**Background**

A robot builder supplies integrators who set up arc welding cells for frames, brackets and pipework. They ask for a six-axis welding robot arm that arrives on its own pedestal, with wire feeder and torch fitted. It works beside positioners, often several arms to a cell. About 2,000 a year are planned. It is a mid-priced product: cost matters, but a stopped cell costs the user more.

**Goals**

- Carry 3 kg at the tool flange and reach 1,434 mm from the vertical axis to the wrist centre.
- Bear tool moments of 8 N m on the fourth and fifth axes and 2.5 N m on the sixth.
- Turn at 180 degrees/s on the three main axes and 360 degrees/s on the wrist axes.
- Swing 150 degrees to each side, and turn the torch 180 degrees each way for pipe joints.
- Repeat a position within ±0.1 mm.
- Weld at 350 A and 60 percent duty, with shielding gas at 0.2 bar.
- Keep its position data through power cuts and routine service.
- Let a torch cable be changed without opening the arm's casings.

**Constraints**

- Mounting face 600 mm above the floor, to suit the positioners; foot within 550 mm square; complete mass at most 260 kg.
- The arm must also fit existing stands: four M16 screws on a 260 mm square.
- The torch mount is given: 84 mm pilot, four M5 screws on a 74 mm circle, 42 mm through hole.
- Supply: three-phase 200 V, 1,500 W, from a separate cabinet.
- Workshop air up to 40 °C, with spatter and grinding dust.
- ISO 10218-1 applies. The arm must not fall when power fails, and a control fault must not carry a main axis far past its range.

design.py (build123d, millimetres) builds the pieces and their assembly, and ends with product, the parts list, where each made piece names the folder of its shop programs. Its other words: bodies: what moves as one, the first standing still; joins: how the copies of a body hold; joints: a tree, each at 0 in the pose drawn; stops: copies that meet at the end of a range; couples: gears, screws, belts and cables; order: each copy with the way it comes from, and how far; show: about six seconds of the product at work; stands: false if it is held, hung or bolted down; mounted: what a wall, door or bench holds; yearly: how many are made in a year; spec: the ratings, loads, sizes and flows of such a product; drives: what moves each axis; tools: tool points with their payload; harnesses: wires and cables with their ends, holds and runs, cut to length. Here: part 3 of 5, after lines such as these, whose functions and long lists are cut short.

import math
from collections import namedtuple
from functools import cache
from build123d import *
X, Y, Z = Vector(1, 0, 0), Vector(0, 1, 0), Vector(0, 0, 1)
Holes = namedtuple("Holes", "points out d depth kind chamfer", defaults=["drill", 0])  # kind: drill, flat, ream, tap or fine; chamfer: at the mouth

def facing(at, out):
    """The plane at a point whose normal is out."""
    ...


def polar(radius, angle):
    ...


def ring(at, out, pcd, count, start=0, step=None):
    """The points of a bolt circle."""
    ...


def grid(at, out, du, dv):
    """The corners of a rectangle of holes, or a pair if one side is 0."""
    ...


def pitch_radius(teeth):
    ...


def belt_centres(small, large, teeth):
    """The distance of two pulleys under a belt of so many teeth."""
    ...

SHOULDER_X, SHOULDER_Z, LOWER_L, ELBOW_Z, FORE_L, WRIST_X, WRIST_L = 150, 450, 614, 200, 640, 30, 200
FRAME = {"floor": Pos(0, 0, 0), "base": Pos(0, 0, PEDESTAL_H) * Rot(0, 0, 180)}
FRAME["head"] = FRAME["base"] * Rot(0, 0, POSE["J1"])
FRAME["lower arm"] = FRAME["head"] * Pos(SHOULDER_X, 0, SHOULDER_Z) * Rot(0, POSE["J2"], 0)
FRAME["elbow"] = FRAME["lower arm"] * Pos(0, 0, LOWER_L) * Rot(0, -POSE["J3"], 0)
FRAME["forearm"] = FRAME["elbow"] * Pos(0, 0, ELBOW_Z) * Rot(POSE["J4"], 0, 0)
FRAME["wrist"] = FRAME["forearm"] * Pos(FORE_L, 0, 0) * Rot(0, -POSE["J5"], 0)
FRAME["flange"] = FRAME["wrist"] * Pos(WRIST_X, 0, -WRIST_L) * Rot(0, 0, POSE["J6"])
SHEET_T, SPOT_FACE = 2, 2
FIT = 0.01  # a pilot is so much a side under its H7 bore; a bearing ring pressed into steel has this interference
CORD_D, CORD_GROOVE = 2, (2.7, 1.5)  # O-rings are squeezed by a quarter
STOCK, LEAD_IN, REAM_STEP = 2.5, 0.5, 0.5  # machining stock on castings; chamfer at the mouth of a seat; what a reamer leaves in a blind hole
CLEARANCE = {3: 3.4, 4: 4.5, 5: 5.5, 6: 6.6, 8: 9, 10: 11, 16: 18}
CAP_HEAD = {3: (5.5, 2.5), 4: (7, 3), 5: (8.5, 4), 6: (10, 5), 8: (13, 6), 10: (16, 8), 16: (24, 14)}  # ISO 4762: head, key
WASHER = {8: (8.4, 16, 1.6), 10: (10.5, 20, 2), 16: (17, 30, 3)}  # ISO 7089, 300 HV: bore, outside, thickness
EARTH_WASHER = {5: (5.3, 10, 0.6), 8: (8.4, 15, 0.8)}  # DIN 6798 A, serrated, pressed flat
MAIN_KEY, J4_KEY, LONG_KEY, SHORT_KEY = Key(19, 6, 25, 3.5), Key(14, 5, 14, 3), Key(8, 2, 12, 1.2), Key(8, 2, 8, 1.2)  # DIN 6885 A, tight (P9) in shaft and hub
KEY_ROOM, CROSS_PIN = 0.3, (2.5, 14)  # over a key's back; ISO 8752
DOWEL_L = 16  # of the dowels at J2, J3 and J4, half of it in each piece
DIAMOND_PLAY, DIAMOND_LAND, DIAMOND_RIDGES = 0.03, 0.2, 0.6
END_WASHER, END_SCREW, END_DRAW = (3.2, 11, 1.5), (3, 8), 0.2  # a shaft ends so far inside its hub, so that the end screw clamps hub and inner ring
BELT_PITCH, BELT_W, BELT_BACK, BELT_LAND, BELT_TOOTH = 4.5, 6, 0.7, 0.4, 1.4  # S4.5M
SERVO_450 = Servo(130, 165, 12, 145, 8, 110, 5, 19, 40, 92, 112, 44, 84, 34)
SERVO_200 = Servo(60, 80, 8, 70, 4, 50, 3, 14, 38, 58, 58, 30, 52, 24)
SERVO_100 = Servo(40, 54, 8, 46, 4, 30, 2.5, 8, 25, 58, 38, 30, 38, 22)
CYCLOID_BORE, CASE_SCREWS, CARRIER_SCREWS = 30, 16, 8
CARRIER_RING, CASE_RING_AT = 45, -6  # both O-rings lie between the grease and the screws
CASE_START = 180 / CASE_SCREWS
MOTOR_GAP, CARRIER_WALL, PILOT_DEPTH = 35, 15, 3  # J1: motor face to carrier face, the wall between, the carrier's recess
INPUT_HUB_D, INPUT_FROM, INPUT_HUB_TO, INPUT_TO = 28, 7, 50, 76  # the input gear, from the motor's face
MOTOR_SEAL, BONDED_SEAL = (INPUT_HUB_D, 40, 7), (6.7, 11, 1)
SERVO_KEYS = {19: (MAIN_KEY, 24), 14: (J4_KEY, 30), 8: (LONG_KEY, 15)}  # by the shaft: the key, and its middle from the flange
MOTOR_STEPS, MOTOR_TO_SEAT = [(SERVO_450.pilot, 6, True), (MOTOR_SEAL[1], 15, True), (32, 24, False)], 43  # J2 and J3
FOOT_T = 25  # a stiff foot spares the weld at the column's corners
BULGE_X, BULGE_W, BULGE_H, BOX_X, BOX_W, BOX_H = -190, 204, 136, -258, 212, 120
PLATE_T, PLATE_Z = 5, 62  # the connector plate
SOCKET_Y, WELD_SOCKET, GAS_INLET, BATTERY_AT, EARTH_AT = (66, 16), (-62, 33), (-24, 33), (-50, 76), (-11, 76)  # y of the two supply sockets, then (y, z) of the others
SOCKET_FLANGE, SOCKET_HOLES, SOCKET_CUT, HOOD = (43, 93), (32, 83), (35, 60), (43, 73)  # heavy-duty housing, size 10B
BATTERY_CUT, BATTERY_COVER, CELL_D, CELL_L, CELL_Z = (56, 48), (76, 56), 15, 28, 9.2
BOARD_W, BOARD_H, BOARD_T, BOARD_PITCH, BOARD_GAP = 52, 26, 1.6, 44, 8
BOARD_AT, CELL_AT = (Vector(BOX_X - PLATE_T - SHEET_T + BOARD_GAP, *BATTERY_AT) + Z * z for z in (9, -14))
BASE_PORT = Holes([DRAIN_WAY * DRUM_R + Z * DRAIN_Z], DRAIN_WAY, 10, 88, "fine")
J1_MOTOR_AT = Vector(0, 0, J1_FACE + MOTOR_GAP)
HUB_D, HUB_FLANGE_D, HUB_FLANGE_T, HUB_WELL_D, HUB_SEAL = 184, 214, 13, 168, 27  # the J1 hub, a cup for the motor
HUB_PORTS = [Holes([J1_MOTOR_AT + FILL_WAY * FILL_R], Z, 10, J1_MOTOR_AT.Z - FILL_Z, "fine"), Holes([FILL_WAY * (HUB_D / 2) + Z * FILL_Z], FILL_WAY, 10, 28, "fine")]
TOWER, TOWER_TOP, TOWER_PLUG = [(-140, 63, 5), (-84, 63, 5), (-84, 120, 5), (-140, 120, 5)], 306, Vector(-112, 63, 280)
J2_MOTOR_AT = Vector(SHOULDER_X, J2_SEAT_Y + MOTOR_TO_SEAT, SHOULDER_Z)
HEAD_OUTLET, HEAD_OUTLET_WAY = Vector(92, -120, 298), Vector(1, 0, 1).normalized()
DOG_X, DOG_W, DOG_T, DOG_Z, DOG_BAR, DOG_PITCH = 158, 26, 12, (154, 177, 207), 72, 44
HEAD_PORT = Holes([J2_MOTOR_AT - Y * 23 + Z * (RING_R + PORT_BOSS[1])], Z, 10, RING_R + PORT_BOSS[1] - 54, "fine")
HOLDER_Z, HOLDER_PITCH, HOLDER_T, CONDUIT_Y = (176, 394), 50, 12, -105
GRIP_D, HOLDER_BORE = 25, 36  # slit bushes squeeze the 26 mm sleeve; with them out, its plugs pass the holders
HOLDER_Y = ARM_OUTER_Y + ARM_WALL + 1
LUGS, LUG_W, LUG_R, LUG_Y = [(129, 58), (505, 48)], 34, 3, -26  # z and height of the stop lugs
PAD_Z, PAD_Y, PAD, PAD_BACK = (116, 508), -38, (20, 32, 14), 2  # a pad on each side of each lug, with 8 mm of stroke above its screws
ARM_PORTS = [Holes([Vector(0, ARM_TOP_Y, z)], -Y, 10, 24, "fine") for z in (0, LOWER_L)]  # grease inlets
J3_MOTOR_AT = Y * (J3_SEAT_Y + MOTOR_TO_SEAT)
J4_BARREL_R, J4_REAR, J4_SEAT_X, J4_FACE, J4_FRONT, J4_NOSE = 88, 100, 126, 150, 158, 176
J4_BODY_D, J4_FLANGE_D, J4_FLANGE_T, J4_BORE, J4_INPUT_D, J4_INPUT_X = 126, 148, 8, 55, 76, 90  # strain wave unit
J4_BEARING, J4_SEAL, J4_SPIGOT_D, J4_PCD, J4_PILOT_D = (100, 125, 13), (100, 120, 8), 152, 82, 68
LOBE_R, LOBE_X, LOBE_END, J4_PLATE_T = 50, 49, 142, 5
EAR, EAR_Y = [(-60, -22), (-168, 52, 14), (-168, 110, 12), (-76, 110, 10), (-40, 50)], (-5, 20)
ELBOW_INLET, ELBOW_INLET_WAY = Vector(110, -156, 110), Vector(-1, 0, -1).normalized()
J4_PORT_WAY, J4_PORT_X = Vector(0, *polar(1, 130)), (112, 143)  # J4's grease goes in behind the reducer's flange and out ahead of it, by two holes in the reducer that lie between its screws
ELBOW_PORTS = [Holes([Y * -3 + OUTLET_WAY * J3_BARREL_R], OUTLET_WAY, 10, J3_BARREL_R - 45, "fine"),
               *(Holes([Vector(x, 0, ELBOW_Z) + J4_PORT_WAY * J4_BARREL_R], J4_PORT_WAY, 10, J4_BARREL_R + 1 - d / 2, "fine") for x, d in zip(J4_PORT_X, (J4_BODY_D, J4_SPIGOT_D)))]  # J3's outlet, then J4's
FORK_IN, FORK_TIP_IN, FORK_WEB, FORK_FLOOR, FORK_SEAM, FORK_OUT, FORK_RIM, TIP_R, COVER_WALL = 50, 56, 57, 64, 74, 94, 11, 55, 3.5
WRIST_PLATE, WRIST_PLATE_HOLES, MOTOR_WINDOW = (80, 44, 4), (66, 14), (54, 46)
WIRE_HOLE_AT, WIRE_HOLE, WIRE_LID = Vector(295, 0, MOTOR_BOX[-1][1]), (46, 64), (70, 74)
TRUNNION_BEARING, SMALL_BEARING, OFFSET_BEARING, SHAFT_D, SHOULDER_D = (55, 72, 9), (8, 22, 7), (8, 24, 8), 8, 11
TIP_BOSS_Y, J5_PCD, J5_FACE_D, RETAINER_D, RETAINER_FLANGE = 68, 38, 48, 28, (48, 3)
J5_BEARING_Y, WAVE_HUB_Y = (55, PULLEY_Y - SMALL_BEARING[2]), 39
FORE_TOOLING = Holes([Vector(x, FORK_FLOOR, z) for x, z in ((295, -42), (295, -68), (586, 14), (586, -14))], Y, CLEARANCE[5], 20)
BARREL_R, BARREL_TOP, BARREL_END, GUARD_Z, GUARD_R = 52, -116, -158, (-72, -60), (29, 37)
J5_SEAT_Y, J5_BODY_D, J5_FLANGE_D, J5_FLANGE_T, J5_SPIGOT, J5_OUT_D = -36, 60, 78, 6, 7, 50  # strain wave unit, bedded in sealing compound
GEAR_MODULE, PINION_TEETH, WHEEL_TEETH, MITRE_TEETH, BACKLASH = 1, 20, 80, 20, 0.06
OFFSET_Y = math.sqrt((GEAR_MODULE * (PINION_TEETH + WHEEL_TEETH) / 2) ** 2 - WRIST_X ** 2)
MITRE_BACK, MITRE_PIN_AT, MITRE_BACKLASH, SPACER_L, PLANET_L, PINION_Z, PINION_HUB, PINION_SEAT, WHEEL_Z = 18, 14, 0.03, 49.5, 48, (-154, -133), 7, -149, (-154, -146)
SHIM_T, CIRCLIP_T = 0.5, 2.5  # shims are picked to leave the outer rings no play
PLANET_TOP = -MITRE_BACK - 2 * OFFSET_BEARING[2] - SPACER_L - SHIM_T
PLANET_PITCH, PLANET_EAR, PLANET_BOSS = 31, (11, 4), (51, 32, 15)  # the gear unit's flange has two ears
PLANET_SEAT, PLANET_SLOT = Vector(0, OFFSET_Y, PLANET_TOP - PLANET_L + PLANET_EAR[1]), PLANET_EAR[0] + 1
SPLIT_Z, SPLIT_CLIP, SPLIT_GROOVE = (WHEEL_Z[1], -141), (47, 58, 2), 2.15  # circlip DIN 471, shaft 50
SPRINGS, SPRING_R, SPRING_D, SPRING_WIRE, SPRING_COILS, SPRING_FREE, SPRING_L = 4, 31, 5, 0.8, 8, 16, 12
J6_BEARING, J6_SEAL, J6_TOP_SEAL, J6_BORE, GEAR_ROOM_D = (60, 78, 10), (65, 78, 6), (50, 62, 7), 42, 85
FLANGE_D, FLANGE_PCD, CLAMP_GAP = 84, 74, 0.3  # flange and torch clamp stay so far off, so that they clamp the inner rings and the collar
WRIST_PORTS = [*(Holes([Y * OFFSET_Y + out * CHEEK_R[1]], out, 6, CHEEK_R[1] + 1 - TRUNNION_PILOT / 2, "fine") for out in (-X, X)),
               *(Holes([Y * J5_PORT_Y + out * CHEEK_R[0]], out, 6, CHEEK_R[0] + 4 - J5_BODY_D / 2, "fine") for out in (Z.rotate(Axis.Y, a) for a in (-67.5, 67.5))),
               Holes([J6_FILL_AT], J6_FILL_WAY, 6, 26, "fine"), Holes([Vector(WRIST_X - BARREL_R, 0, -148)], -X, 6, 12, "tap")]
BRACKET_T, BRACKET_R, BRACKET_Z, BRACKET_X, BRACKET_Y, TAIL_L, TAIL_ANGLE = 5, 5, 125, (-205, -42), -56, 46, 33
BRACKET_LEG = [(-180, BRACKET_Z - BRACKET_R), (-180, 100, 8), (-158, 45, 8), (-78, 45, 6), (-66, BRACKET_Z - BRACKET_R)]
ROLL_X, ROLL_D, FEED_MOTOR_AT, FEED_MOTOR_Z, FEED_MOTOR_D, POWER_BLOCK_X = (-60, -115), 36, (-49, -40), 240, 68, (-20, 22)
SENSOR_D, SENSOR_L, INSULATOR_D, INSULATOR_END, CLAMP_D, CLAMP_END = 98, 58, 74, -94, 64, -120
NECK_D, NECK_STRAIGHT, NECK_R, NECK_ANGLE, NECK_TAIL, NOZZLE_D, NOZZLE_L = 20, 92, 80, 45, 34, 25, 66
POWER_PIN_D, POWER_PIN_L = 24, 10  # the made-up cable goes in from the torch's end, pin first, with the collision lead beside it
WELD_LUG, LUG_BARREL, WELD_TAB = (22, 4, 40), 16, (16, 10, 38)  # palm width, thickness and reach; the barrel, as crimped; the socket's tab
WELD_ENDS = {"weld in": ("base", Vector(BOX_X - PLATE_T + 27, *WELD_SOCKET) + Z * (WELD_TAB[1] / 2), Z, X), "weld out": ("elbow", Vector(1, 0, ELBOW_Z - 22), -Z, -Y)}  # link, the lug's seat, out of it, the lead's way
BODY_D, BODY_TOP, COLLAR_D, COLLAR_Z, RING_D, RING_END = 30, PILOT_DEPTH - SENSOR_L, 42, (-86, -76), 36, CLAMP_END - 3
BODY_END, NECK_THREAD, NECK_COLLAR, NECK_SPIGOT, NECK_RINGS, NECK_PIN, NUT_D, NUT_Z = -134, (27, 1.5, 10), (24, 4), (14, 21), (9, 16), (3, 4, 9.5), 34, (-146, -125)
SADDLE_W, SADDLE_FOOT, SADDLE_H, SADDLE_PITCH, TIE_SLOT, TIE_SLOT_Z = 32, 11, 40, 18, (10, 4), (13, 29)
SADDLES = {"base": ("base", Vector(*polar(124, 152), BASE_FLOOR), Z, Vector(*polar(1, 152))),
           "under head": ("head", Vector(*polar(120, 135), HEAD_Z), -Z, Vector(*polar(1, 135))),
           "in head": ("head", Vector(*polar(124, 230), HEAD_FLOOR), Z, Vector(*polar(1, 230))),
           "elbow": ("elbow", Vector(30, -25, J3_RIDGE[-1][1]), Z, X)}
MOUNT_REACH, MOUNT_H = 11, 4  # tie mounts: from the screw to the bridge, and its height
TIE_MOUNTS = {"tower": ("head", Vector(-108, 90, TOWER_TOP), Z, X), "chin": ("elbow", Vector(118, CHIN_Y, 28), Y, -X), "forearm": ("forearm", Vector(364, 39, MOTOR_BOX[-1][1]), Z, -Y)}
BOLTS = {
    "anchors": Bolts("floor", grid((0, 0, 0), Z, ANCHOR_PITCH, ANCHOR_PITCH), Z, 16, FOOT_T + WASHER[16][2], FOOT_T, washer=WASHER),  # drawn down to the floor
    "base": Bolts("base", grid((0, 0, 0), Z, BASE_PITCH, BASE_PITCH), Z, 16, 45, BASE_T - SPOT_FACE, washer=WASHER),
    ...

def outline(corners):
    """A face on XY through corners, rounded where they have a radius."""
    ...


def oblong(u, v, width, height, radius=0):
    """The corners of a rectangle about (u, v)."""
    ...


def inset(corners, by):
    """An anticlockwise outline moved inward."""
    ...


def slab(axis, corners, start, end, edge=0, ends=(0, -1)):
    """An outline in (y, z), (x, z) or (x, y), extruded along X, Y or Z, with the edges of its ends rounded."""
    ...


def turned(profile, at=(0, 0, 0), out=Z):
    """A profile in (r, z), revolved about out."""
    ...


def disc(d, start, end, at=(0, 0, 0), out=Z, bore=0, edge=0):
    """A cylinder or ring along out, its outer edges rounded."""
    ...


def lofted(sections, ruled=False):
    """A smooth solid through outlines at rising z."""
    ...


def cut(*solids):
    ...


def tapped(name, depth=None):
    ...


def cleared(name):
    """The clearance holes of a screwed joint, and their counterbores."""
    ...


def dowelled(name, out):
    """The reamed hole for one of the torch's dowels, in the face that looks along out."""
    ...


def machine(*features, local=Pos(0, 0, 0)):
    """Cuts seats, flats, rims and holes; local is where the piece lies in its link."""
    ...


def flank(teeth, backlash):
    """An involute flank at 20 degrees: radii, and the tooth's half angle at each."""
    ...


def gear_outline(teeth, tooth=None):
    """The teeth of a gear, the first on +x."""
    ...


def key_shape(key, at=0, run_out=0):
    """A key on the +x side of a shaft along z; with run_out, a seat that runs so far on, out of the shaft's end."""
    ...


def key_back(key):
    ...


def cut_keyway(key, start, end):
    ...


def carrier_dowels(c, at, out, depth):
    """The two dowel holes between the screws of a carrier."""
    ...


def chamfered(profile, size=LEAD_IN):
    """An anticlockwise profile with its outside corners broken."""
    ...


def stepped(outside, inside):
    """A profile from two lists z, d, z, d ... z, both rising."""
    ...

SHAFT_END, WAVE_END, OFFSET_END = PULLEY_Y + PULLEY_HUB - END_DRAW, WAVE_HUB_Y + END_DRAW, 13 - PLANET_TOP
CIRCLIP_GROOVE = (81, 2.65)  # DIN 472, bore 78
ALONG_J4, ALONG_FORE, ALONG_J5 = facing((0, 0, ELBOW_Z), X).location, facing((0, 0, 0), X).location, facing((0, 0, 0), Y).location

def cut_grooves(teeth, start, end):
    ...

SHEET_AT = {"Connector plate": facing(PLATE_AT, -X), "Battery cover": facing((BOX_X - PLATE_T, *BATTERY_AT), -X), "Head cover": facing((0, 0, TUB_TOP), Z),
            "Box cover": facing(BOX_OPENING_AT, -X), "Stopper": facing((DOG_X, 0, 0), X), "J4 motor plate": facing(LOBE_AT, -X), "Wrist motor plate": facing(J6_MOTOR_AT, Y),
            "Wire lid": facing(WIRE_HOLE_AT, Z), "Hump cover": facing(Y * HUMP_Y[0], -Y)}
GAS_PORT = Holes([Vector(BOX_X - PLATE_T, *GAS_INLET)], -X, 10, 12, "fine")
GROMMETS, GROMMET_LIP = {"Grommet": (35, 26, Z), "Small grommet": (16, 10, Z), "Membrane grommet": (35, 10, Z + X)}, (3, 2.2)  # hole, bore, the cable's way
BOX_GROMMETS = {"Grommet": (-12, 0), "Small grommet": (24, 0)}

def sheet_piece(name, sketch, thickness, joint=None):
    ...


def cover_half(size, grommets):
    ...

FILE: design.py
def make_stopper():
    half = [(DOG_W / 2, DOG_Z[0], 2), (DOG_W / 2, DOG_Z[1], 5), (DOG_BAR / 2, DOG_Z[1], 6), (DOG_BAR / 2, DOG_Z[2], 6)]
    return sheet_piece("Stopper", outline(half + [(-y, z, r) for y, z, r in half[::-1]]), DOG_T)


def make_j4_motor_plate():
    plane = SHEET_AT["J4 motor plate"]
    pull = plane.to_local_coords(Vector(LOBE_X, 0, ELBOW_Z))
    with BuildSketch() as plate:
        Circle(LOBE_R - 1)
        Circle(SERVO_200.pilot / 2 + 0.15, mode=Mode.SUBTRACT)
        with Locations([plane.to_local_coords(p) for p in BOLTS["J4 plate"].points]):  # slots to tension the belt
            SlotCenterToCenter(3, CLEARANCE[4], math.degrees(math.atan2(pull.Y, pull.X)), mode=Mode.SUBTRACT)
    return sheet_piece("J4 motor plate", plate.sketch, J4_PLATE_T)


def make_wrist_motor_plate():
    with BuildSketch() as plate:
        RectangleRounded(*WRIST_PLATE[:2], 12)
        Circle(SERVO_100.pilot / 2 + 0.15, mode=Mode.SUBTRACT)
        with GridLocations(*WRIST_PLATE_HOLES, 2, 2):  # slots to tension the belt
            SlotCenterToCenter(3, CLEARANCE[4], mode=Mode.SUBTRACT)
    return sheet_piece("Wrist motor plate", plate.sketch, WRIST_PLATE[2])


def make_wire_lid():
    return sheet_piece("Wire lid", cover_half(WIRE_LID, {"Membrane grommet": (0, 0)}), SHEET_T, "wire lid")


def make_gear_plate():
    with BuildPart() as plate:
        with BuildSketch():
            Circle(BARREL_R)
            with Locations((-WRIST_X, OFFSET_Y)):
                RectangleRounded(*PLANET_BOSS)
            Circle(GEAR_ROOM_D / 2 + 0.15, mode=Mode.SUBTRACT)
            with Locations([(p.X - WRIST_X, p.Y) for p in BOLTS["J6 housing"].points]):
                Circle(CLEARANCE[4] / 2, mode=Mode.SUBTRACT)
        extrude(amount=SHEET_T)
    return plate.part


HOLDER_THREADS = Holes(grid((0, HOLDER_Y, HOLDER_T / 2), -Y, HOLDER_PITCH, 0), -Y, 5, 11, "tap")


def make_conduit_holder():
    with BuildPart() as holder:
        add(slab(Z, oblong(0, CONDUIT_Y, HOLDER_PITCH + 12, 2 * (CONDUIT_Y - HOLDER_Y), 4), 0, HOLDER_T))
        machine(Holes([Vector(0, CONDUIT_Y, HOLDER_T)], Z, HOLDER_BORE, HOLDER_T), HOLDER_THREADS)
    return holder.part


def make_cable_saddle():
    back, top = SADDLE_FOOT + SHEET_T, SADDLE_H
    with BuildPart() as saddle:
        add(slab(Y, [(-SADDLE_FOOT, 0), (back, 0, 2 * SHEET_T), (back, top), (SADDLE_FOOT, top), (SADDLE_FOOT, SHEET_T, SHEET_T), (-SADDLE_FOOT, SHEET_T)], -SADDLE_W / 2, SADDLE_W / 2))
        machine(Holes(grid((0, 0, SHEET_T), Z, 0, SADDLE_PITCH), Z, CLEARANCE[4], SHEET_T))
        cut(*(slab(X, oblong(0, z, *TIE_SLOT, 1), SADDLE_FOOT, back) for z in TIE_SLOT_Z))
    return saddle.part


def make_feeder_bracket():
    (rear, front), low, high, edge = BRACKET_X, BRACKET_Z, BRACKET_Z + BRACKET_T, EAR_Y[1] - BRACKET_R
    tail, thick = Vector(*polar(TAIL_L, 180 + TAIL_ANGLE)), Vector(*polar(BRACKET_T, 90 + TAIL_ANGLE))
    knee = rear - BRACKET_T * math.tan(math.radians(TAIL_ANGLE / 2))
    with BuildPart() as bracket:
        add(slab(Y, [(front, low), (front, high), (knee, high, BRACKET_R + BRACKET_T), (rear + tail.X + thick.X, low + tail.Y + thick.Y), (rear + tail.X, low + tail.Y), (rear, low, BRACKET_R)], BRACKET_Y, edge))
        add(disc(2 * (BRACKET_R + BRACKET_T), BRACKET_LEG[0][0], BRACKET_LEG[-1][0], (0, edge, low - BRACKET_R), X, 2 * BRACKET_R) & slab(X, oblong(edge + 10, low - BRACKET_R + 10, 20, 20), rear, front))
        add(slab(Y, BRACKET_LEG, EAR_Y[1], EAR_Y[1] + BRACKET_T))
        machine(*cleared("bracket"), *cleared("feeder"))
    return bracket.part


def make_battery_board():
    with BuildPart() as board:
        add(slab(Z, oblong(0, 0, BOARD_W, BOARD_H), 0, BOARD_T))
        machine(Holes(grid((0, 0, BOARD_T), Z, BOARD_PITCH, 0), Z, 3.2, BOARD_T))
    return board.part


# ---- Bought drives. A servo's flange lies on z = 0, its shaft points up and its sockets to +x.

def socket_mouths(m):
    """The mouths of a servo's power and encoder sockets."""
    reach = 14 if m.square > 100 else 4
    return Vector(m.brake_d / 2 + reach, 0, -m.stator - m.brake / 2), Vector(m.encoder_d / 2 + reach, 0, -m.stator - m.brake - m.encoder / 2)


def make_servo_stator(m):
    holes = ring((0, 0, 0), Z, m.pcd, 4, 45)
    with BuildPart() as stator:
        with BuildSketch():
            Rectangle(m.square, m.square)
            Circle(m.corners / 2, mode=Mode.INTERSECT)
        extrude(amount=-m.flange)
        with BuildSketch(Plane.XY.offset(-m.flange)):
            Rectangle(m.square - 2, m.square - 2)
            Rectangle(m.pcd - 2 * m.screw - 1, m.pcd - 2 * m.screw - 1, 45, mode=Mode.INTERSECT)
            if m.square > 100:
                with PolarLocations(m.square / 2, 4), GridLocations(0, 12, 1, 3):
                    Rectangle(6, 4, mode=Mode.SUBTRACT)
        extrude(amount=m.flange - m.stator)
        add(turned(chamfered([(0, 0), (m.pilot / 2 - FIT, 0), (m.pilot / 2 - FIT, m.pilot_h), (0, m.pilot_h)])))
        cut(disc(m.shaft + 0.1, -m.stator, m.pilot_h), disc(m.square / 2 + 1, -m.stator, -m.flange - 4))
        machine(Holes(holes, Z, CLEARANCE[m.screw], m.flange, "flat"))
    return stator.part


def make_servo_rotor(m):
    with BuildPart() as rotor:
        add(turned(stepped([2 - m.stator - m.brake, m.shaft, 0.2 - m.stator, m.square / 2, -m.flange - 4.2, m.shaft, m.shaft_l], None)))
        cut(key_shape(*SERVO_KEYS[m.shaft]))
        if m.square > 100:
            machine(Holes([Z * m.shaft_l], Z, 6, 17, "flat"))
    return rotor.part


def servo_cap(m, d, start, length, mouth):
    """A round section of a servo, with a socket on its side."""
    size = min(length - 6, m.square / 3)
    with BuildPart() as cap:
        add(turned([(0, start - length), (d / 2 - 1, start - length, d / 16), (d / 2, start), (0, start)]))
        add(slab(X, oblong(0, mouth.Z, size, size, 2), 0, mouth.X - 8 * (m.square > 100)))
        add(disc(size * 0.7, -8, 0, mouth, X))
        if m.square > 100:
            add([disc(7, -1, 2.5, p, -Z, edge=0.8) for p in ring((0, 0, start - length), Z, d - 18, 4, 45)])  # screw heads
        cut(disc(m.shaft + 0.1, 1 - m.stator - m.brake, 0))
    return cap.part


def make_servo_brake(m):
    return servo_cap(m, m.brake_d, -m.stator, m.brake, socket_mouths(m)[0])


def make_servo_encoder(m):
    return servo_cap(m, m.encoder_d, -m.stator - m.brake, m.encoder, socket_mouths(m)[1])

def make_key(size):
    with BuildPart() as key:
        add(key_shape(size))
    return key.part


def carrier_threads(c):
    return Holes(ring((0, 0, c.face), Z, c.out_pcd, CARRIER_SCREWS), Z, c.out_screw, 18, "flat")


def make_cycloid_case(c):
    """The flange's seat lies on z = 0. The land inside is the ring of needle rollers between the main bearings."""
    with BuildPart() as case:
        add(turned(stepped([-c.spigot, c.body - 2 * FIT, 0, c.flange_d, c.flange, c.body, c.nose], [-c.spigot, c.out_d + 0.1, 0, c.out_d - 10, c.flange, c.out_d + 0.1, c.nose])))
        cut(disc(c.body, -CORD_GROOVE[0] / 2, CORD_GROOVE[0] / 2, Z * CASE_RING_AT, bore=c.body - 2 * CORD_GROOVE[1]))
        machine(Holes(ring((0, 0, c.flange), Z, c.pcd, CASE_SCREWS, CASE_START), Z, CLEARANCE[c.screw], c.flange, "flat"))
    return case.part


def make_cycloid_carrier(c):
    with BuildPart() as carrier:
        add(turned(stepped([1 - c.spigot, c.out_d - 2 * FIT, -0.1, c.out_d - 11, c.flange + 0.1, c.out_d - 2 * FIT, c.face], [1 - c.spigot, CYCLOID_BORE, c.face])))
        cut(disc(CARRIER_RING + 2 * CORD_GROOVE[0], c.face - CORD_GROOVE[1], c.face, bore=CARRIER_RING))
        machine(carrier_threads(c))
        if c.dowel:
            machine(carrier_dowels(c, Z * c.face, Z, DOWEL_L / 2))
    return carrier.part


def make_input_gear():
    m = SERVO_450
    with BuildPart() as gear:
        add(turned(stepped([INPUT_FROM, INPUT_HUB_D, INPUT_HUB_TO, 16, INPUT_TO], [INPUT_FROM, m.shaft + 2 * FIT, m.shaft_l, CLEARANCE[6], INPUT_TO])))
        add(slab(Z, gear_outline(24), INPUT_TO - 14, INPUT_TO - 1) - disc(12, 0, INPUT_TO))
        cut_keyway(MAIN_KEY, INPUT_FROM, m.shaft_l)
    return gear.part


def unit_threads(name, local=Pos(0, 0, 0)):
    """The tapped holes of a screwed joint in a bought part that lies at local."""
    holes, plane = tapped(name), Plane(local)
    return Holes([plane.to_local_coords(p) for p in holes.points], plane.to_local_coords(plane.origin + holes.out), holes.d, holes.depth, "flat")


def make_j4_reducer_housing():
    with BuildPart() as housing:
        add(turned(stepped([J4_REAR, J4_BODY_D - 2 * FIT, J4_SEAT_X, J4_FLANGE_D, J4_SEAT_X + J4_FLANGE_T, J4_BODY_D, J4_FACE - 2], [J4_REAR, 62.1, 130, 110.1, J4_FACE - 2])))
        machine(*cleared("J4 case"), Holes([Vector(x, 0, ELBOW_Z) + J4_PORT_WAY * (J4_BODY_D / 2) for x in J4_PORT_X], J4_PORT_WAY, 5, 33), local=ALONG_J4)
    return housing.part


def make_j4_reducer_output():
    with BuildPart() as output:
        add(turned(stepped([130.1, 110, J4_FACE, J4_PILOT_D - 2 * FIT, J4_FACE + PILOT_DEPTH], [130.1, 62.1, J4_FACE + PILOT_DEPTH])))
        machine(unit_threads("J4 shaft", ALONG_FORE))
    return output.part


def make_j4_reducer_input():
    with BuildPart() as shaft:
        add(turned(stepped([J4_INPUT_X, J4_INPUT_D - 2 * FIT, J4_REAR - 0.2, 62, J4_FACE - 1], [J4_INPUT_X, J4_BORE, J4_FACE - 1])))
        machine(unit_threads("J4 pulley", ALONG_J4))
    return shaft.part


TO_RIGHT = facing((0, 0, 0), -Y).location
FORK_TIP = Pos(FORE_L, 0, 0)


def make_j5_reducer_housing():
    seat = -J5_SEAT_Y
    with BuildPart() as housing:
        add(turned(stepped([seat - J5_SPIGOT, J5_BODY_D - 2 * FIT, seat, J5_FLANGE_D, seat + J5_FLANGE_T, J5_BODY_D, FORK_TIP_IN - 2], [seat - J5_SPIGOT, 24.1, 44, J5_OUT_D + 0.1, FORK_TIP_IN - 2])))
        machine(*cleared("J5 case"), local=TO_RIGHT)
    return housing.part


def make_j5_reducer_output():
    with BuildPart() as output:
        add(turned(stepped([44.1, J5_OUT_D, FORK_TIP_IN], [44.1, RETAINER_D, FORK_TIP_IN])))
        machine(unit_threads("J5 output", FORK_TIP * TO_RIGHT))
    return output.part


def make_j5_wave_generator():
    nose = J5_BEARING_Y[0]
    with BuildPart() as cam:
        add(turned(stepped([31, 24, 44, 18, nose - 1, SHOULDER_D + 1, nose], [31, END_WASHER[1] + 1, WAVE_HUB_Y, SHAFT_D, nose])))
        cut_keyway(LONG_KEY, WAVE_HUB_Y, nose)
    return cam.part


def make_gear_unit_housing():
    end = PLANET_TOP - PLANET_L
    with BuildPart() as housing:
        add(turned(stepped([end, OFFSET_BEARING[1] - 2 * FIT, PLANET_TOP], [end, SHOULDER_D + 1.1, PLANET_TOP - 36, 14.1, PLANET_TOP - 3, 11, PLANET_TOP - 1, 20, PLANET_TOP])))
        add(slab(Z, oblong(0, 0, PLANET_PITCH, PLANET_EAR[0] - 4), end, PLANET_SEAT.Z) - disc(20, end, PLANET_TOP))
        add([disc(PLANET_EAR[0], end, PLANET_SEAT.Z, X * (side * PLANET_PITCH / 2)) for side in (-1, 1)])
        machine(*cleared("gear unit"), local=Pos(0, OFFSET_Y, 0))
    return housing.part


def make_gear_unit_input():
    with BuildPart() as sun:
        add(disc(14, 3.1 - PLANET_TOP, 20 - PLANET_TOP))
        cut(disc(SHAFT_D, 3 - PLANET_TOP, OFFSET_END + 1))
        cut_keyway(SHORT_KEY, 3 - PLANET_TOP, OFFSET_END + 1)
    return sun.part


PINION_KEY, PINION_THREAD = (LONG_KEY, PINION_SEAT + 8), Holes([Z * (PINION_SEAT + END_DRAW)], -Z, *END_SCREW, "flat")


def make_gear_unit_output():
    with BuildPart() as carrier:
        add(turned(stepped([PINION_SEAT + END_DRAW, SHAFT_D, PINION_Z[1], SHOULDER_D + 1, PLANET_TOP - 35.9, 14, PLANET_TOP - 20.2], None)))
        cut(key_shape(*PINION_KEY))
        machine(PINION_THREAD)
    return carrier.part


def make_mitre_gear():
    """The apex of the pitch cone lies at the origin. On the back cone the teeth are those of a spur gear with the cone's length as its radius."""
    cone = GEAR_MODULE * MITRE_TEETH / math.sqrt(2)
    tooth = [(math.tan(math.pi / 4 + math.atan(r / cone - 1)), half * math.sqrt(2)) for r, half in flank(2 * cone / GEAR_MODULE, MITRE_BACKLASH)]
    with BuildPart() as gear:
        add(lofted([(z, [(x * z, y * z) for x, y in gear_outline(MITRE_TEETH, tooth)]) for z in (6.6, 9.4)], ruled=True))
        add(turned(stepped([9, CROSS_PIN[1], MITRE_BACK - 1, SHOULDER_D + 1, MITRE_BACK], None)))
        cut(disc(SHAFT_D, 0, MITRE_BACK), disc(CROSS_PIN[0], -CROSS_PIN[1], CROSS_PIN[1], Z * MITRE_PIN_AT, X))
    return gear.part


def motor_pulley_lock(bore):
    return Holes([Vector(bore / 2 + 7, 0, 4)], X, 3, 6, "flat")


def make_motor_pulley(teeth, bore, flanges):
    """Keyed, with a set screw on the key. With one flange it goes into a belt that is already there."""
    tips = 2 * (pitch_radius(teeth) - BELT_LAND)
    outside = [0, bore + 14, 7, tips + 5, 8, tips, 16] + [tips + 5, 17] * (flanges - 1)
    with BuildPart() as pulley:
        add(turned(stepped(outside, [0, bore, outside[-1]])))
        cut_grooves(teeth, 8, 16)
        cut_keyway(SERVO_KEYS[bore][0], 0, outside[-1])
        machine(motor_pulley_lock(bore)._replace(depth=7))
    return pulley.part


def belt_point(belt, s, h):
    """The point s along a belt from the top of its small pulley, and h outside its pitch line."""
    r1, r2, centres = pitch_radius(belt[0]), pitch_radius(belt[1]), belt_centres(*belt)
    lean = math.asin((r1 - r2) / centres)
    run, wrap = centres * math.cos(lean), r2 * (math.pi - 2 * lean)
    if s < run:
        return (r1 + h) * math.sin(lean) + s * math.cos(lean), (r1 + h) * math.cos(lean) - s * math.sin(lean)
    if s < run + wrap:
        turn = math.pi / 2 - lean - (s - run) / r2
        return centres + (r2 + h) * math.cos(turn), (r2 + h) * math.sin(turn)
    if s < 2 * run + wrap:
        x, y = belt_point(belt, 2 * run + wrap - s, h)
        return x, -y
    turn = lean - math.pi / 2 - (s - 2 * run - wrap) / r1
    return (r1 + h) * math.cos(turn), (r1 + h) * math.sin(turn)


def belt_phases(belt):
    """The turns of both pulleys at which their grooves take the belt's teeth."""
    teeth = sorted(belt_point(belt, (k + 0.5) * BELT_PITCH, 0) for k in range(belt[2]))
    return [Rot(0, 0, math.degrees(math.atan2(y, x - centre))) for (x, y), centre in ((teeth[0], 0), (teeth[-1], belt_centres(*belt)))]


def make_belt(belt):
    tooth = [(-1.4, 0), (-0.6, BELT_TOOTH), (0.6, BELT_TOOTH), (1.4, 0)]
    r1, r2, centres = pitch_radius(belt[0]) + BELT_BACK, pitch_radius(belt[1]) + BELT_BACK, belt_centres(*belt)
    x1, y1 = belt_point(belt, 0, BELT_BACK)
    x2, y2 = centres + x1 * r2 / r1, y1 * r2 / r1
    with BuildPart() as loop:
        with BuildSketch():
            with BuildLine():
                Line((x1, y1), (x2, y2))
                ThreePointArc((x2, y2), (centres + r2, 0), (x2, -y2))
                Line((x2, -y2), (x1, -y1))
                ThreePointArc((x1, -y1), (-r1, 0), (x1, y1))
            make_face()
            add(outline([belt_point(belt, (k + 0.5) * BELT_PITCH + u, -BELT_LAND - depth) for k in range(belt[2]) for u, depth in tooth]), mode=Mode.SUBTRACT)
        extrude(amount=BELT_W)
    return loop.part


# ---- Standard parts

def cut_socket(top, across, depth):
    cut(slab(Z, [polar(across / math.sqrt(3), 60 * k) for k in range(6)], top - depth, top))


def make_cap_screw(size, length):
    head, key = CAP_HEAD[size]
    with BuildPart() as screw:
        add(turned([(0, -length), (0.4 * size, -length), (size / 2, 0.1 * size - length), (size / 2, 0), (head / 2, 0), (head / 2, 0.9 * size), (head / 2 - 0.09 * size, size), (0, size)]))
        cut_socket(size, key, 0.55 * size)
    return screw.part


def make_set_screw(size, length):
    with BuildPart() as screw:
        add(turned([(0, -length), (0.38 * size, -length), (size / 2, 0.12 * size - length), (size / 2, 0), (0, 0)]))
        cut_socket(0, size / 2, size / 2)
    return screw.part


def make_washer(bore, outside, thickness):
    return disc(outside, 0, thickness, bore=bore)


def make_spring_pin():
    return disc(CROSS_PIN[0], -CROSS_PIN[1] / 2, CROSS_PIN[1] / 2, bore=CROSS_PIN[0] - 1)


def make_wheel_spring():
    return disc(SPRING_D, 0, SPRING_L, bore=SPRING_D - 2 * SPRING_WIRE)


def make_bonded_seal():
    return disc(BONDED_SEAL[1], 0, BONDED_SEAL[2], bore=BONDED_SEAL[0])


def make_shim():
    return disc(J6_BEARING[1] - 0.2, -SHIM_T, 0, bore=72)


def make_dowel(d, length):
    return turned(chamfered([(0, 0), (d / 2, 0), (d / 2, length), (0, length)], d / 10))


def make_diamond_pin(d, length, press=0):
    """The lower half is the round shank. The head bears on two lands, at +y and -y."""
    half = [(DIAMOND_LAND * d / 2, -d / 2), (DIAMOND_RIDGES * d / 2, 0), (DIAMOND_LAND * d / 2, d / 2)]
    with BuildPart() as pin:
        add(make_dowel(d + press, length))
        with BuildSketch(Plane.XY.offset(length / 2)):
            Circle(d)
            add(outline(half + [(-x, -y) for x, y in half]), mode=Mode.SUBTRACT)
        extrude(amount=length / 2, mode=Mode.SUBTRACT)
        cut(disc(2 * d, length / 2, length, bore=d - DIAMOND_PLAY))
    return pin.part


def make_standoff():
    return disc(4.2, 0, BOARD_GAP, bore=3)


def make_inner_ring(bore, outside, width):
    return disc(bore + 0.32 * (outside - bore), 0, width, bore=bore)


def make_outer_ring(bore, outside, width):
    """With balls, cage and shields, which stand back from its faces."""
    inner, land = bore / 2 + 0.16 * (outside - bore) + 0.03, outside / 2 - 0.15 * (outside - bore)
    return turned([(inner, 0.3), (land, 0.3), (land, 0), (outside / 2, 0, 0.3), (outside / 2, width, 0.3), (land, width), (land, width - 0.3), (inner, width - 0.3)])


def make_lip_seal(bore, outside, width):
    """The air side lies on z = 0."""
    section = [(0.25, 0), (0.95, 0), (1, 0.1), (1, 1), (0.75, 1), (0.72, 0.3), (0.4, 0.3), (0.36, 0.95), (0.2, 0.95), (0, 0.75), (0, 0.68), (0.22, 0.3)]
    return turned([((bore + u * (outside - bore)) / 2, v * width) for u, v in section])


def make_o_ring(bore):
    with BuildPart() as cord:
        Torus((bore + CORD_D) / 2, CORD_D / 2)
    return cord.part


def make_circlip():
    """Without lugs, so that it clears the tool flange; it is prised out at its gap."""
    with BuildPart() as clip:
        add(disc(CIRCLIP_GROOVE[0], -CIRCLIP_T, 0, bore=72))
        cut(slab(Z, [(0, 0), polar(CIRCLIP_GROOVE[0], -10), polar(CIRCLIP_GROOVE[0], 10)], -CIRCLIP_T, 0))
    return clip.part


def make_shaft_circlip():
    bore, outside, thickness = SPLIT_CLIP
    lugs = ring((0, 0, thickness), Z, bore + 7, 2, -10, 20)
    with BuildPart() as clip:
        add([disc(outside, 0, thickness, bore=bore), *(disc(6.8, -thickness, 0, p) for p in lugs)])
        cut(slab(Z, oblong(outside / 2, 0, 16, 2), 0, thickness))
        machine(Holes(lugs, Z, 2.5, thickness))
    return clip.part


def make_stop_pad():
    with BuildPart() as pad:
        add(slab(Z, oblong(0, 0, *PAD[:2], 4), 0, PAD[2], 1, [-1]))
        machine(*cleared("front pads"), local=facing((LUG_W / 2, PAD_Y, PAD_Z[0]), X).location)
    return pad.part


# ---- Electric fittings

def make_conduit_gland():
    with BuildPart() as gland:
        add([slab(Z, oblong(0, 0, 48, 48, 5), 0, 3), disc(41.5, -10, 0)])
        machine(Holes([Z * 3], Z, GRIP_D + 1, 14), Holes(ring((0, 0, 3), Z, 54, 2, 45), Z, CLEARANCE[4], 3, "flat"))
    return gland.part


def make_grommet(hole, bore, along):
    """The middle of the panel lies on z = 0."""
    rim, face = hole / 2 + GROMMET_LIP[0], SHEET_T / 2
    half = [(hole / 2, face), (rim, face, 0.9), (rim, face + GROMMET_LIP[1], 0.9), (0, face + GROMMET_LIP[1])]
    with BuildPart() as grommet:
        add(turned([(r, -z, *edge) for r, z, *edge in half[::-1]] + half))
        cut(disc(bore, -hole, hole, out=along.normalized()), slab(Z, oblong(0, hole / 2, 0.2, hole), -hole, hole))
    return grommet.part


def make_conduit_bush():
    r = HOLDER_BORE / 2 + 0.3
    with BuildPart() as bush:
        add(turned([(GRIP_D / 2, -HOLDER_T), (r, -HOLDER_T), (r, 0), (r + 1.5, 0), (r + 1.5, 2), (GRIP_D / 2, 2, 1)]))
        cut(slab(Z, oblong(r, 0, 2 * r, 0.2), -HOLDER_T, 2))
    return bush.part


def make_tie_mount():
    with BuildPart() as mount:
        add([slab(Z, oblong(MOUNT_REACH / 2, 0, MOUNT_REACH + 11, 11, 3), 0, SHEET_T), slab(Z, oblong(MOUNT_REACH, 0, 6, 10), 0, MOUNT_H)])
        cut(slab(Z, oblong(MOUNT_REACH, 0, 8, 5), 1.4, MOUNT_H - 1), disc(CLEARANCE[4], 0, SHEET_T))
    return mount.part


def make_blind_plug():
    return turned([(13, -6), (16.1, -6), (16.1, 0), (19, 0), (19, 3, 2), (0, 3), (0, 0), (13, 0)])


def make_hole_plug():
    return turned(stepped([-5, CLEARANCE[5] + 0.4, 0, 9, 1.5], None))


SOCKET_H, HOOD_H, HOOD_GLAND = 26, 50, 20
CODE_PIN, CODE_AT = (5, 12), {"Power": (13, 28, SOCKET_H), "Signal": (-13, 28, SOCKET_H)}  # a guide pin keeps each hood off the other's socket


def make_supply_socket(use):
    with BuildPart() as socket:
        add([slab(Z, oblong(0, 0, *SOCKET_FLANGE, 4), 0, 4), slab(Z, oblong(0, 0, HOOD[0] - 1, HOOD[1] - 1, 5), 4, SOCKET_H), slab(Z, oblong(0, 0, SOCKET_CUT[0] - 2, SOCKET_CUT[1] - 2, 2), -6, 0)])
        add([slab(X, oblong(s * 22, SOCKET_H - 9, 12, 16, 4), -23, 23) for s in (-1, 1)])  # locking levers
        add(disc(CODE_PIN[0], 0, CODE_PIN[1], CODE_AT[use]))
        machine(Holes(grid((0, 0, 4), Z, *SOCKET_HOLES), Z, CLEARANCE[4], 4, "flat"))
    return socket.part


def make_supply_plug(use):
    top = SOCKET_H + HOOD_H
    with BuildPart() as hood:
        add(lofted([(SOCKET_H, oblong(0, 0, *HOOD, 5)), (top - 26, oblong(0, 0, *HOOD, 5)), (top, oblong(0, 12, 38, 38, 8))], ruled=True))
        add([slab(Z, [tuple(Vector(polar(17, 60 * k)) + Y * 12)[:2] for k in range(6)], top, top + 14), disc(26, top + 8, top + HOOD_GLAND, Y * 12, edge=4)])
        cut(disc(CODE_PIN[0] + 0.4, 0, CODE_PIN[1] + 1, CODE_AT[use]))
    return hood.part


def make_weld_socket():
    with BuildPart() as socket:
        add([slab(Z, oblong(0, 0, 46, 24, 8), 0, 4), disc(24, 4, 22), disc(20, -14, 0)])
        cut(disc(18, -14, 18), disc(13, 18, 22))
        machine(Holes(grid((0, 0, 4), Z, 36, 0), Z, CLEARANCE[4], 4, "flat"))
    return socket.part


WELD_SOCKET_AT = facing((BOX_X - PLATE_T, *WELD_SOCKET), -X).location
WELD_TAB_THREAD = unit_threads("weld in", WELD_SOCKET_AT)


def make_weld_contact():
    with BuildPart() as contact:
        add([turned(stepped([-14, 18, 18], [-14, 0, -6, 13, 18])), slab(Z, oblong(0, 0, *WELD_TAB[:2], 2), -WELD_TAB[2], -14)])
        machine(WELD_TAB_THREAD)
    return contact.part


def make_cable_lug():
    """All strands of the welding lead are crimped in its barrel."""
    (width, thickness, reach), d = WELD_LUG, LUG_BARREL
    with BuildPart() as lug:
        add(slab(Z, oblong(5, 0, width + 10, width, 6), 0, thickness))
        add(turned([(0, 14), (d / 2, 14, 5), (d / 2, reach, 1), (0, reach)], Z * (d / 2 + LEAD_IN), X))
        cut(disc(WASHER[8][0], 0, thickness))
    return lug.part


def make_gas_inlet():
    with BuildPart() as fitting:
        add([slab(Z, [polar(8, 60 * k) for k in range(6)], 0, 6), disc(10, -9, 18)])
        cut(disc(4, -9, 18))
    return fitting.part


def make_battery_pack():
    return disc(CELL_D, -CELL_L / 2, CELL_L / 2, Z * CELL_Z, X, edge=1)


def make_pack_clip():
    with BuildPart() as clip:
        add([slab(Z, oblong(0, 0, BOARD_W, 16, 3), 0, BOARD_T), slab(Z, oblong(0, 0, 16, CELL_D + 2.4), 0, CELL_Z + 2.3)])
        cut(disc(CELL_D, -CELL_L / 2, CELL_L / 2, Z * CELL_Z, X))
        machine(Holes(grid((0, 0, BOARD_T), Z, BOARD_PITCH, 0), Z, 3.2, BOARD_T))
    return clip.part


# ---- Wire feeder, in the elbow's frame, and torch, in the flange's

ROLL_Z, FEEDER_FOOT = ELBOW_Z - ROLL_D / 2, BRACKET_Z + BRACKET_T
KNOB_X, FEEDER_TOP, VALVE_AT, INLET_AT = (-27, -150), 232, Vector(0, -31, 204), Vector(-162, 0, ELBOW_Z)
PIN_LOCK = Holes([Vector(11, 18, ELBOW_Z)], Y, 6, 14, "flat")
FEEDER_THREADS = [*map(unit_threads, ("feeder", "feed rolls", "power block")), Holes([Vector(x, 0, FEEDER_TOP) for x in KNOB_X], Z, 6, 10, "flat"), Holes([INLET_AT], -X, 8, 11, "flat")]
FEED_MOTOR_THREADS = unit_threads("feed motor", Pos(*FEED_MOTOR_AT, FEED_MOTOR_Z))


def make_feeder_frame():
    middle = sum(ROLL_X) / 2
    with BuildPart() as frame:
        add(slab(Y, [(-166, FEEDER_FOOT), (-44, FEEDER_FOOT), (-44, 164, 4), (POWER_BLOCK_X[0], 164, 4), (POWER_BLOCK_X[0], 226, 4), (-162, 226, 4)], -18, -8))
        add(slab(Z, oblong(-115, -30, 72, 44, 5), FEEDER_FOOT, FEEDER_FOOT + 18))
        add([disc(104, 18, 52, (middle - 10, 0, 190), -Y, edge=5), disc(84, 50, 58, (middle - 10, 0, 190), -Y, edge=3)])  # worm gearbox
        add([disc(7, -1, 2.5, p, -Y, edge=0.8) for p in ring((middle - 10, -58, 190), -Y, 68, 4, 45)])  # the screws of its lid
        add([slab(Z, oblong(FEED_MOTOR_AT[0], -37, 50, 38, 10), 176, FEED_MOTOR_Z - 2, 4, [0]), disc(FEED_MOTOR_D, -BOLTS["feed motor"].grip, 0, (*FEED_MOTOR_AT, FEED_MOTOR_Z))])
        for x, knob in zip(ROLL_X, KNOB_X):
            add(disc(ROLL_D - 4, -8, 7, (x, 0, ELBOW_Z + ROLL_D / 2 - 1.5), Y, edge=1))  # pressure roll under its arm
            add(slab(Y, [(middle + math.copysign(3, x - middle), 216, 3), (x, 204, 10), (knob + math.copysign(7, x - middle), 222, 3), (knob + math.copysign(7, x - middle), FEEDER_TOP, 3), (middle + math.copysign(3, x - middle), FEEDER_TOP, 3)], -9, 11, 1.5))
        add([slab(Y, oblong(x, ELBOW_Z, w, 20, 3), -8, 9, 1, [-1]) for x, w in ((middle, 14), (-152, 20), (-29, 18))])  # wire guides
        add([disc(26, -8, -2, (middle, 0, 160), Y), *(disc(9, -8, -3, (x, 0, z), Y, edge=1) for x, z in ((-155, 152), (-106, 146), (-66, 150)))])
        add([disc(10, -16, 0, p, Y) - slab(Y, oblong(p.X + 6, p.Z, 4, 10), -8, 8) for p in BOLTS["feed rolls"].points])  # roll shafts, each with a flat
        machine(*FEEDER_THREADS, *cleared("feed motor"), Holes([INLET_AT], -X, 2, POWER_BLOCK_X[0] - INLET_AT.X))
    return frame.part


def make_feed_motor():
    r = FEED_MOTOR_D / 2
    with BuildPart() as motor:
        add(turned([(0, 0), (r, 0), (r, 10), (r - 2, 10), (r - 2, 30), (r - 1, 31), (r - 1, 35), (r - 2, 36), (r - 2, 56), (r, 56), (r, 62), (r - 1, 62), (r - 1, 66), (r + 1, 66), (r, 100, 6), (0, 100)]))
        machine(FEED_MOTOR_THREADS)
    return motor.part


def make_feed_roll():
    r = ROLL_D / 2
    with BuildPart() as roll:
        add(turned([(2.2, -8), (r, -8), (r, -0.6), (r - 0.8, 0), (r, 0.6), (r, 7, 1), (r - 5, 7), (r - 5, 5), (9, 5), (9, 12, 1), (4, 12), (4, 10), (2.2, 10)]))
        cut(disc(10.04, -8, 8) - slab(Z, oblong(6.02, 0, 4, 10), -8, 8))
    return roll.part


def make_roll_lid():
    """Two prongs grip the wire guide between the rolls. From the guides upward the rim stands back, clear of the pressure arms."""
    middle = sum(ROLL_X) / 2
    rim = oblong(middle, ELBOW_Z - 4.5, 105, 69, 6)
    with BuildPart() as lid:
        add(slab(Y, rim, -1, 18))
        cut(slab(Y, inset(rim, 2), -2, 16), slab(Y, oblong(middle, ELBOW_Z + 19, 120, 60), -2, 12))
        add([slab(Y, oblong(middle, ELBOW_Z + side * 11.25, 7, 2.5), 0, 17) for side in (-1, 1)])
    return lid.part


def make_pressure_knob():
    return turned([(0, -8), (3, -8), (3, 0), (4, 0), (4, 10), (8, 10), (9, 40, 3), (0, 40)])


def make_inlet_guide():
    return turned([(1, -8), (4, -8), (4, 0), (8, 0), (8, 22, 2), (5, 22), (5, 42, 2), (1, 42)])


def make_power_block():
    with BuildPart() as block:
        add(slab(X, oblong(0, ELBOW_Z - 2, 36, 40, 3), *POWER_BLOCK_X, 1))
        cut(disc(12, 0, POWER_BLOCK_X[1], Z * ELBOW_Z, X), disc(5, *POWER_BLOCK_X, Z * ELBOW_Z, X))
        machine(PIN_LOCK, unit_threads("weld out"), *cleared("power block"))
    return block.part


def make_power_pin():
    return turned(stepped([-20, 12, 0, POWER_PIN_D, POWER_PIN_L], [-20, 5, POWER_PIN_L]))


def make_gas_valve():
    with BuildPart() as valve:
        add([slab(X, oblong(VALVE_AT.Y, VALVE_AT.Z, 26, 26, 3), -19, 4), disc(10, 4, 12, VALVE_AT, X)])
    return valve.part


SENSOR_SOCKET, SENSOR_POCKET = Vector(-9, -38, -8), (-20, 8, 14)  # the switch's plug lies in a pocket of the top face, open on the bench: its sides and depth


def make_shock_sensor():
    """A rim centres it on the tool flange, and its bore centres the insulator."""
    r, bore, (left, right, deep) = SENSOR_D / 2, J6_BORE / 2, SENSOR_POCKET
    folds = [(r - 3 * (k % 2), -SENSOR_L + 10 + 5 * k, 1.5) for k in range(9)]
    rim = [(r, PILOT_DEPTH), (FLANGE_D / 2 + LEAD_IN, PILOT_DEPTH), (FLANGE_D / 2, PILOT_DEPTH - LEAD_IN), (FLANGE_D / 2, 0)]
    with BuildPart() as sensor:
        add(turned([(bore, -SENSOR_L), (r - 4, -SENSOR_L, 3), *folds, *rim, (bore, 0)]))
        cut(slab(Z, [(left, 0), (left, SENSOR_SOCKET.Y, 4), (right, SENSOR_SOCKET.Y, 4), (right, 0)], -deep, 0))
        machine(*cleared("sensor"), unit_threads("torch"), dowelled("flange", Z), dowelled("sensor", -Z))
    return sensor.part


def make_torch_body():
    shank = BODY_D - 4 * FIT
    with BuildPart() as body:
        add(turned(stepped([BODY_END, NECK_THREAD[0], BODY_END + NECK_THREAD[2], shank, COLLAR_Z[0], COLLAR_D, COLLAR_Z[1], shank, BODY_TOP], [BODY_END, NECK_SPIGOT[0], BODY_END + NECK_SPIGOT[1] + 1, 6, BODY_TOP])))
        machine(dowelled("body", Z), Holes([Vector(NECK_PIN[2], 0, BODY_END)], -Z, NECK_PIN[0], NECK_PIN[1] + 1, "ream"))
    return body.part


def make_neck_nut():
    (low, high), seat, r = NUT_Z, BODY_END - NECK_COLLAR[1], NUT_D / 2
    with BuildPart() as nut:
        add(turned([(NECK_D / 2 + 0.1, low), (r - 4, low), (r, seat - 2), (r, high, 1), (NECK_THREAD[0] / 2, high), (NECK_THREAD[0] / 2, seat), (NECK_D / 2 + 0.1, seat)]))
        cut(*(slab(Z, oblong(0, side * (r + 1), NUT_D, 4), low, high - 4) for side in (-1, 1)))  # spanner flats
    return nut.part


NECK_WAY = Vector(math.sin(math.radians(NECK_ANGLE)), 0, -math.cos(math.radians(NECK_ANGLE)))
NECK_BEND = Z * (CLAMP_END - NECK_STRAIGHT)
NECK_END = NECK_BEND + Vector(1 + NECK_WAY.Z, 0, -NECK_WAY.X) * NECK_R + NECK_WAY * NECK_TAIL
TIP_THREAD, NOZZLE_THREAD = (10, 1, 8), (NECK_D, 1.5, 12)  # d, pitch, length


def make_torch_neck():
    with BuildPart() as neck:
        with BuildLine() as path:
            Line(Z * BODY_END, NECK_BEND)
            TangentArc(NECK_BEND, NECK_END - NECK_WAY * NECK_TAIL, tangent=-Z)
            Line(NECK_END - NECK_WAY * NECK_TAIL, NECK_END)
        with BuildSketch(Plane.XY.offset(BODY_END)):
            Circle(NECK_D / 2)
            Circle(3, mode=Mode.SUBTRACT)
        sweep(path=path.line)
        add(turned(stepped([-NECK_COLLAR[1], NECK_COLLAR[0], 0, NECK_SPIGOT[0] - 2 * FIT, NECK_SPIGOT[1]], None), Z * BODY_END) - disc(6, BODY_END - NECK_COLLAR[1], 0))
        add(disc(NECK_PIN[0] - FIT, -1, NECK_PIN[1], (NECK_PIN[2], 0, BODY_END), edge=0.5))
        cut(*(disc(NECK_SPIGOT[0], z - CORD_GROOVE[0] / 2, z + CORD_GROOVE[0] / 2, Z * BODY_END, bore=NECK_SPIGOT[0] - 2 * CORD_GROOVE[1]) for z in NECK_RINGS))
        machine(Holes([NECK_END], NECK_WAY, TIP_THREAD[0], TIP_THREAD[2] + 2, "flat"))
    return neck.part


def make_gas_nozzle():
    r = NOZZLE_D / 2
    return turned([(NECK_D / 2, -NOZZLE_THREAD[2]), (r, -NOZZLE_THREAD[2]), (r, NOZZLE_L - 22, 20), (9, NOZZLE_L), (7.5, NOZZLE_L), (NECK_D / 2, NOZZLE_L - 22)])


def make_contact_tip():
    d, _, length = TIP_THREAD
    with BuildPart() as tip:
        add(turned([(3, -length), (d / 2, -length), (d / 2, 0), (7, 0), (7, 24), (4, 28), (4, NOZZLE_L - 8), (2.5, NOZZLE_L), (0.7, NOZZLE_L), (0.7, 22), (3, 20)]))
        cut(disc(3, -8, 8, Z * 12, X))  # gas ports
    return tip.part


# ---- Where the copies lie: for each piece, a list of (body, place)

PLACES = {}


def put(name, link, place=Pos(0, 0, 0), body=None):
    """Adds a copy at a place in a link's frame, on that link or on another body, and gives its name."""
    PLACES.setdefault(name, []).append((body or {"floor": "base"}.get(link, link), FRAME[link] * place))
    return f"{name}-{len(PLACES[name])}"


def on(at, out):
    return facing(at, out).location


def up(z):
    return Pos(0, 0, z)

def put_servo(watts, link, place, joint, rotor_place=None):
    return [put(f"Servo {watts} W {part}", link, place) for part in ("stator", "brake", "encoder")] + [put(f"Servo {watts} W rotor", link, rotor_place or place, f"{joint} rotor")]


def put_bearing(size, link, place, inner, outer=None):
    return [put("Bearing {}x{}x{} outer ring".format(*size), link, place, outer), put("Bearing {}x{}x{} inner ring".format(*size), link, place, inner)]


def put_key(key, at, link, place, body):
    return put("Motor key" if key == MAIN_KEY else f"Key {key.w}x{key.length}", link, place * up(at), body)


def put_lock(key, link, place, body):
    """A motor pulley's set screw, on the back of its key."""
    return put("Set screw M3x5", link, place * on((key_back(key) + 5, 0, 4), X), body)


def put_end(link, place, z, out, body):
    """The washer and screw that clamp a hub, from its seat at z."""
    seat = place * on(Z * z, out)
    return [put("End washer", link, seat, body), put("Screw M{}x{}".format(*END_SCREW), link, seat * up(END_WASHER[2]), body)]


def screw_name(joint):
    """The screws on the arm's outside are painted with it; earth screws are zinc plated."""
    painted = joint in ("stopper", "stop block", "head cover", "hump cover", "J2 carrier", "holders", "J3 carrier", "box cover", "belt cover", "J4 plate", "J4 housing", "forearm", "left cover", "right cover")
    kind = "Earth screw" if BOLTS[joint].washer is EARTH_WASHER else "Painted screw" if painted else "Screw"
    return "Anchor screw" if joint == "anchors" else f"{kind} M{BOLTS[joint].size}x{BOLTS[joint].length}"


def belt_frame(at, toward, out):
    return Plane(at, x_dir=Vector(toward) - at - out * (Vector(toward) - at).dot(out), z_dir=out).location


FLIP = Rot(180, 0, 0)
MAIN_MOTORS = {"J1": (450, "head", on(J1_MOTOR_AT, -Z) * Rot(0, 0, 180)), "J2": (850, "head", on(J2_MOTOR_AT, -Y) * Rot(0, 0, 180)), "J3": (450, "elbow", on(J3_MOTOR_AT, -Y) * Rot(0, 0, -90))}
SCREW_BODY = {"J1 gear": "J1 rotor", "J2 gear": "J2 rotor", "J3 gear": "J3 rotor", "J4 pulley": "J4 input"}
SCREWS = {name: [put(screw_name(name), b.link, on(p + b.out * (b.grip + (b.washer[b.size][2] if b.washer else 0)), b.out), SCREW_BODY.get(name)) for p in b.points] for name, b in BOLTS.items()}
WASHERS = {name: [put(f"{'Washer' if b.washer is WASHER else 'Serrated washer'} M{b.size}", b.link, on(p + b.out * b.grip, b.out)) for p in b.points] for name, b in BOLTS.items() if b.washer}
PLUGS = {name: [put("Grease plug" if h.d == 10 else "Wrist plug", link, on(h.points[0] - h.out * 0.5, h.out)) for h in ports]
         for name, link, ports in (("base", "base", [BASE_PORT]), ("hub", "head", HUB_PORTS), ("head", "head", [HEAD_PORT]), ("lower arm", "lower arm", ARM_PORTS), ("elbow", "elbow", ELBOW_PORTS), ("wrist", "wrist", WRIST_PORTS))}
SADDLE = {name: put("Cable saddle", link, Plane(at, x_dir=way, z_dir=out).location) for name, (link, at, out, way) in SADDLES.items()}
MOUNT = {name: put("Tie mount", link, Plane(at, x_dir=way, z_dir=out).location) for name, (link, at, out, way) in TIE_MOUNTS.items()}
STANDOFFS = [put("Standoff", "base", on(p - X * BOARD_GAP, X)) for p in BOLTS["board"].points]
for name, link in (("Foot plate", "floor"), ("Top plate", "base"), ("Base", "base"), ("Cable trough", "base"), ("J1 hub", "head"), ("Turning head", "head"), ("Stop block", "head"), ("Lower arm", "lower arm"), ("Elbow casing", "elbow"), ("Belt cover", "elbow"),
                   ("Forearm", "forearm"), ("Wrist body", "wrist"), ("Tool flange", "flange"), ("Feeder bracket", "elbow"), ("Shock sensor", "flange"), ("Torch insulator", "flange"), ("Torch body", "flange"), ("Insulating ring", "flange"), ("Torch clamp", "flange")):
    put(name, link)
for name, link in (("Connector plate", "base"), ("Battery cover", "base"), ("Head cover", "head"), ("Stopper", "head"), ("Box cover", "elbow"), ("J4 motor plate", "elbow"), ("Wire lid", "forearm"), ("Hump cover", "head")):
    put(name, link, SHEET_AT[name].location)
put("Column", "floor", up(FOOT_T))
SUPPLY = [[put(f"{use} {part}", "base", on((BOX_X - PLATE_T, y, PLATE_Z), -X)) for part in ("socket", "plug")] for use, y in zip(CODE_AT, SOCKET_Y)]
WELD_INLET = [put(name, "base", WELD_SOCKET_AT) for name in ("Weld socket", "Weld contact")]
CABLE_LUG = {name: put("Cable lug", link, Plane(at, x_dir=way, z_dir=out).location) for name, (link, at, out, way) in WELD_ENDS.items()}
put("Gas inlet", "base", on(GAS_PORT.points[0], -X))
put("Battery board", "base", on(BOARD_AT, X))
put("Pack clip", "base", on(CELL_AT, X))
put("Battery pack", "base", on(CELL_AT, X))
put("Blind plug", "head", on(TOWER_PLUG, -Y))
put("Conduit gland", "head", on(HEAD_OUTLET, HEAD_OUTLET_WAY))
put("Conduit gland", "elbow", on(ELBOW_INLET, ELBOW_INLET_WAY))
put("Box cover", "elbow", SHEET_AT["Box cover"].location * up(SHEET_T) * FLIP)
put("Wire lid", "forearm", SHEET_AT["Wire lid"].location * up(SHEET_T) * FLIP)
for name, at in BOX_GROMMETS.items():
    put(name, "elbow", SHEET_AT["Box cover"].location * Pos(*at, SHEET_T / 2))
put("Membrane grommet", "forearm", SHEET_AT["Wire lid"].location * up(SHEET_T / 2))
HOLE_PLUGS = [put("Hole plug", "forearm", on((p.X, side * (FORK_FLOOR - 1), p.Z), Y * side)) for p in FORE_TOOLING.points[2:] for side in (1, -1)]
BUSHES = [put("Conduit bush", "lower arm", on(Vector(0, CONDUIT_Y, z) + out * (HOLDER_T / 2), out)) for z, out in zip(HOLDER_Z, (-Z, Z))]
HOLDERS = [put("Conduit holder", "lower arm", up(z - HOLDER_T / 2)) for z in HOLDER_Z]
FRONT_PADS, REAR_PADS = ([put("Stop pad", "lower arm", on((out.X * LUG_W / 2, PAD_Y, z), out)) for z in PAD_Z] for out in (X, -X))

# J1 to J3
MOTOR = {joint: put_servo(*motor, joint) for joint, motor in MAIN_MOTORS.items()}
KEY = {joint: put_key(*SERVO_KEYS[SERVO_450.shaft], link, place, f"{joint} rotor") for joint, (_, link, place) in MAIN_MOTORS.items()}
SEAL = {joint: put("Seal 28x40x7", link, place * up((HUB_SEAL if joint == "J1" else MOTOR_STEPS[1][1]) - MOTOR_SEAL[2])) for joint, (_, link, place) in MAIN_MOTORS.items()}
GEAR_SEAL = {joint: put("Bonded seal", link, place * up(INPUT_TO), f"{joint} rotor") for joint, (_, link, place) in MAIN_MOTORS.items()}
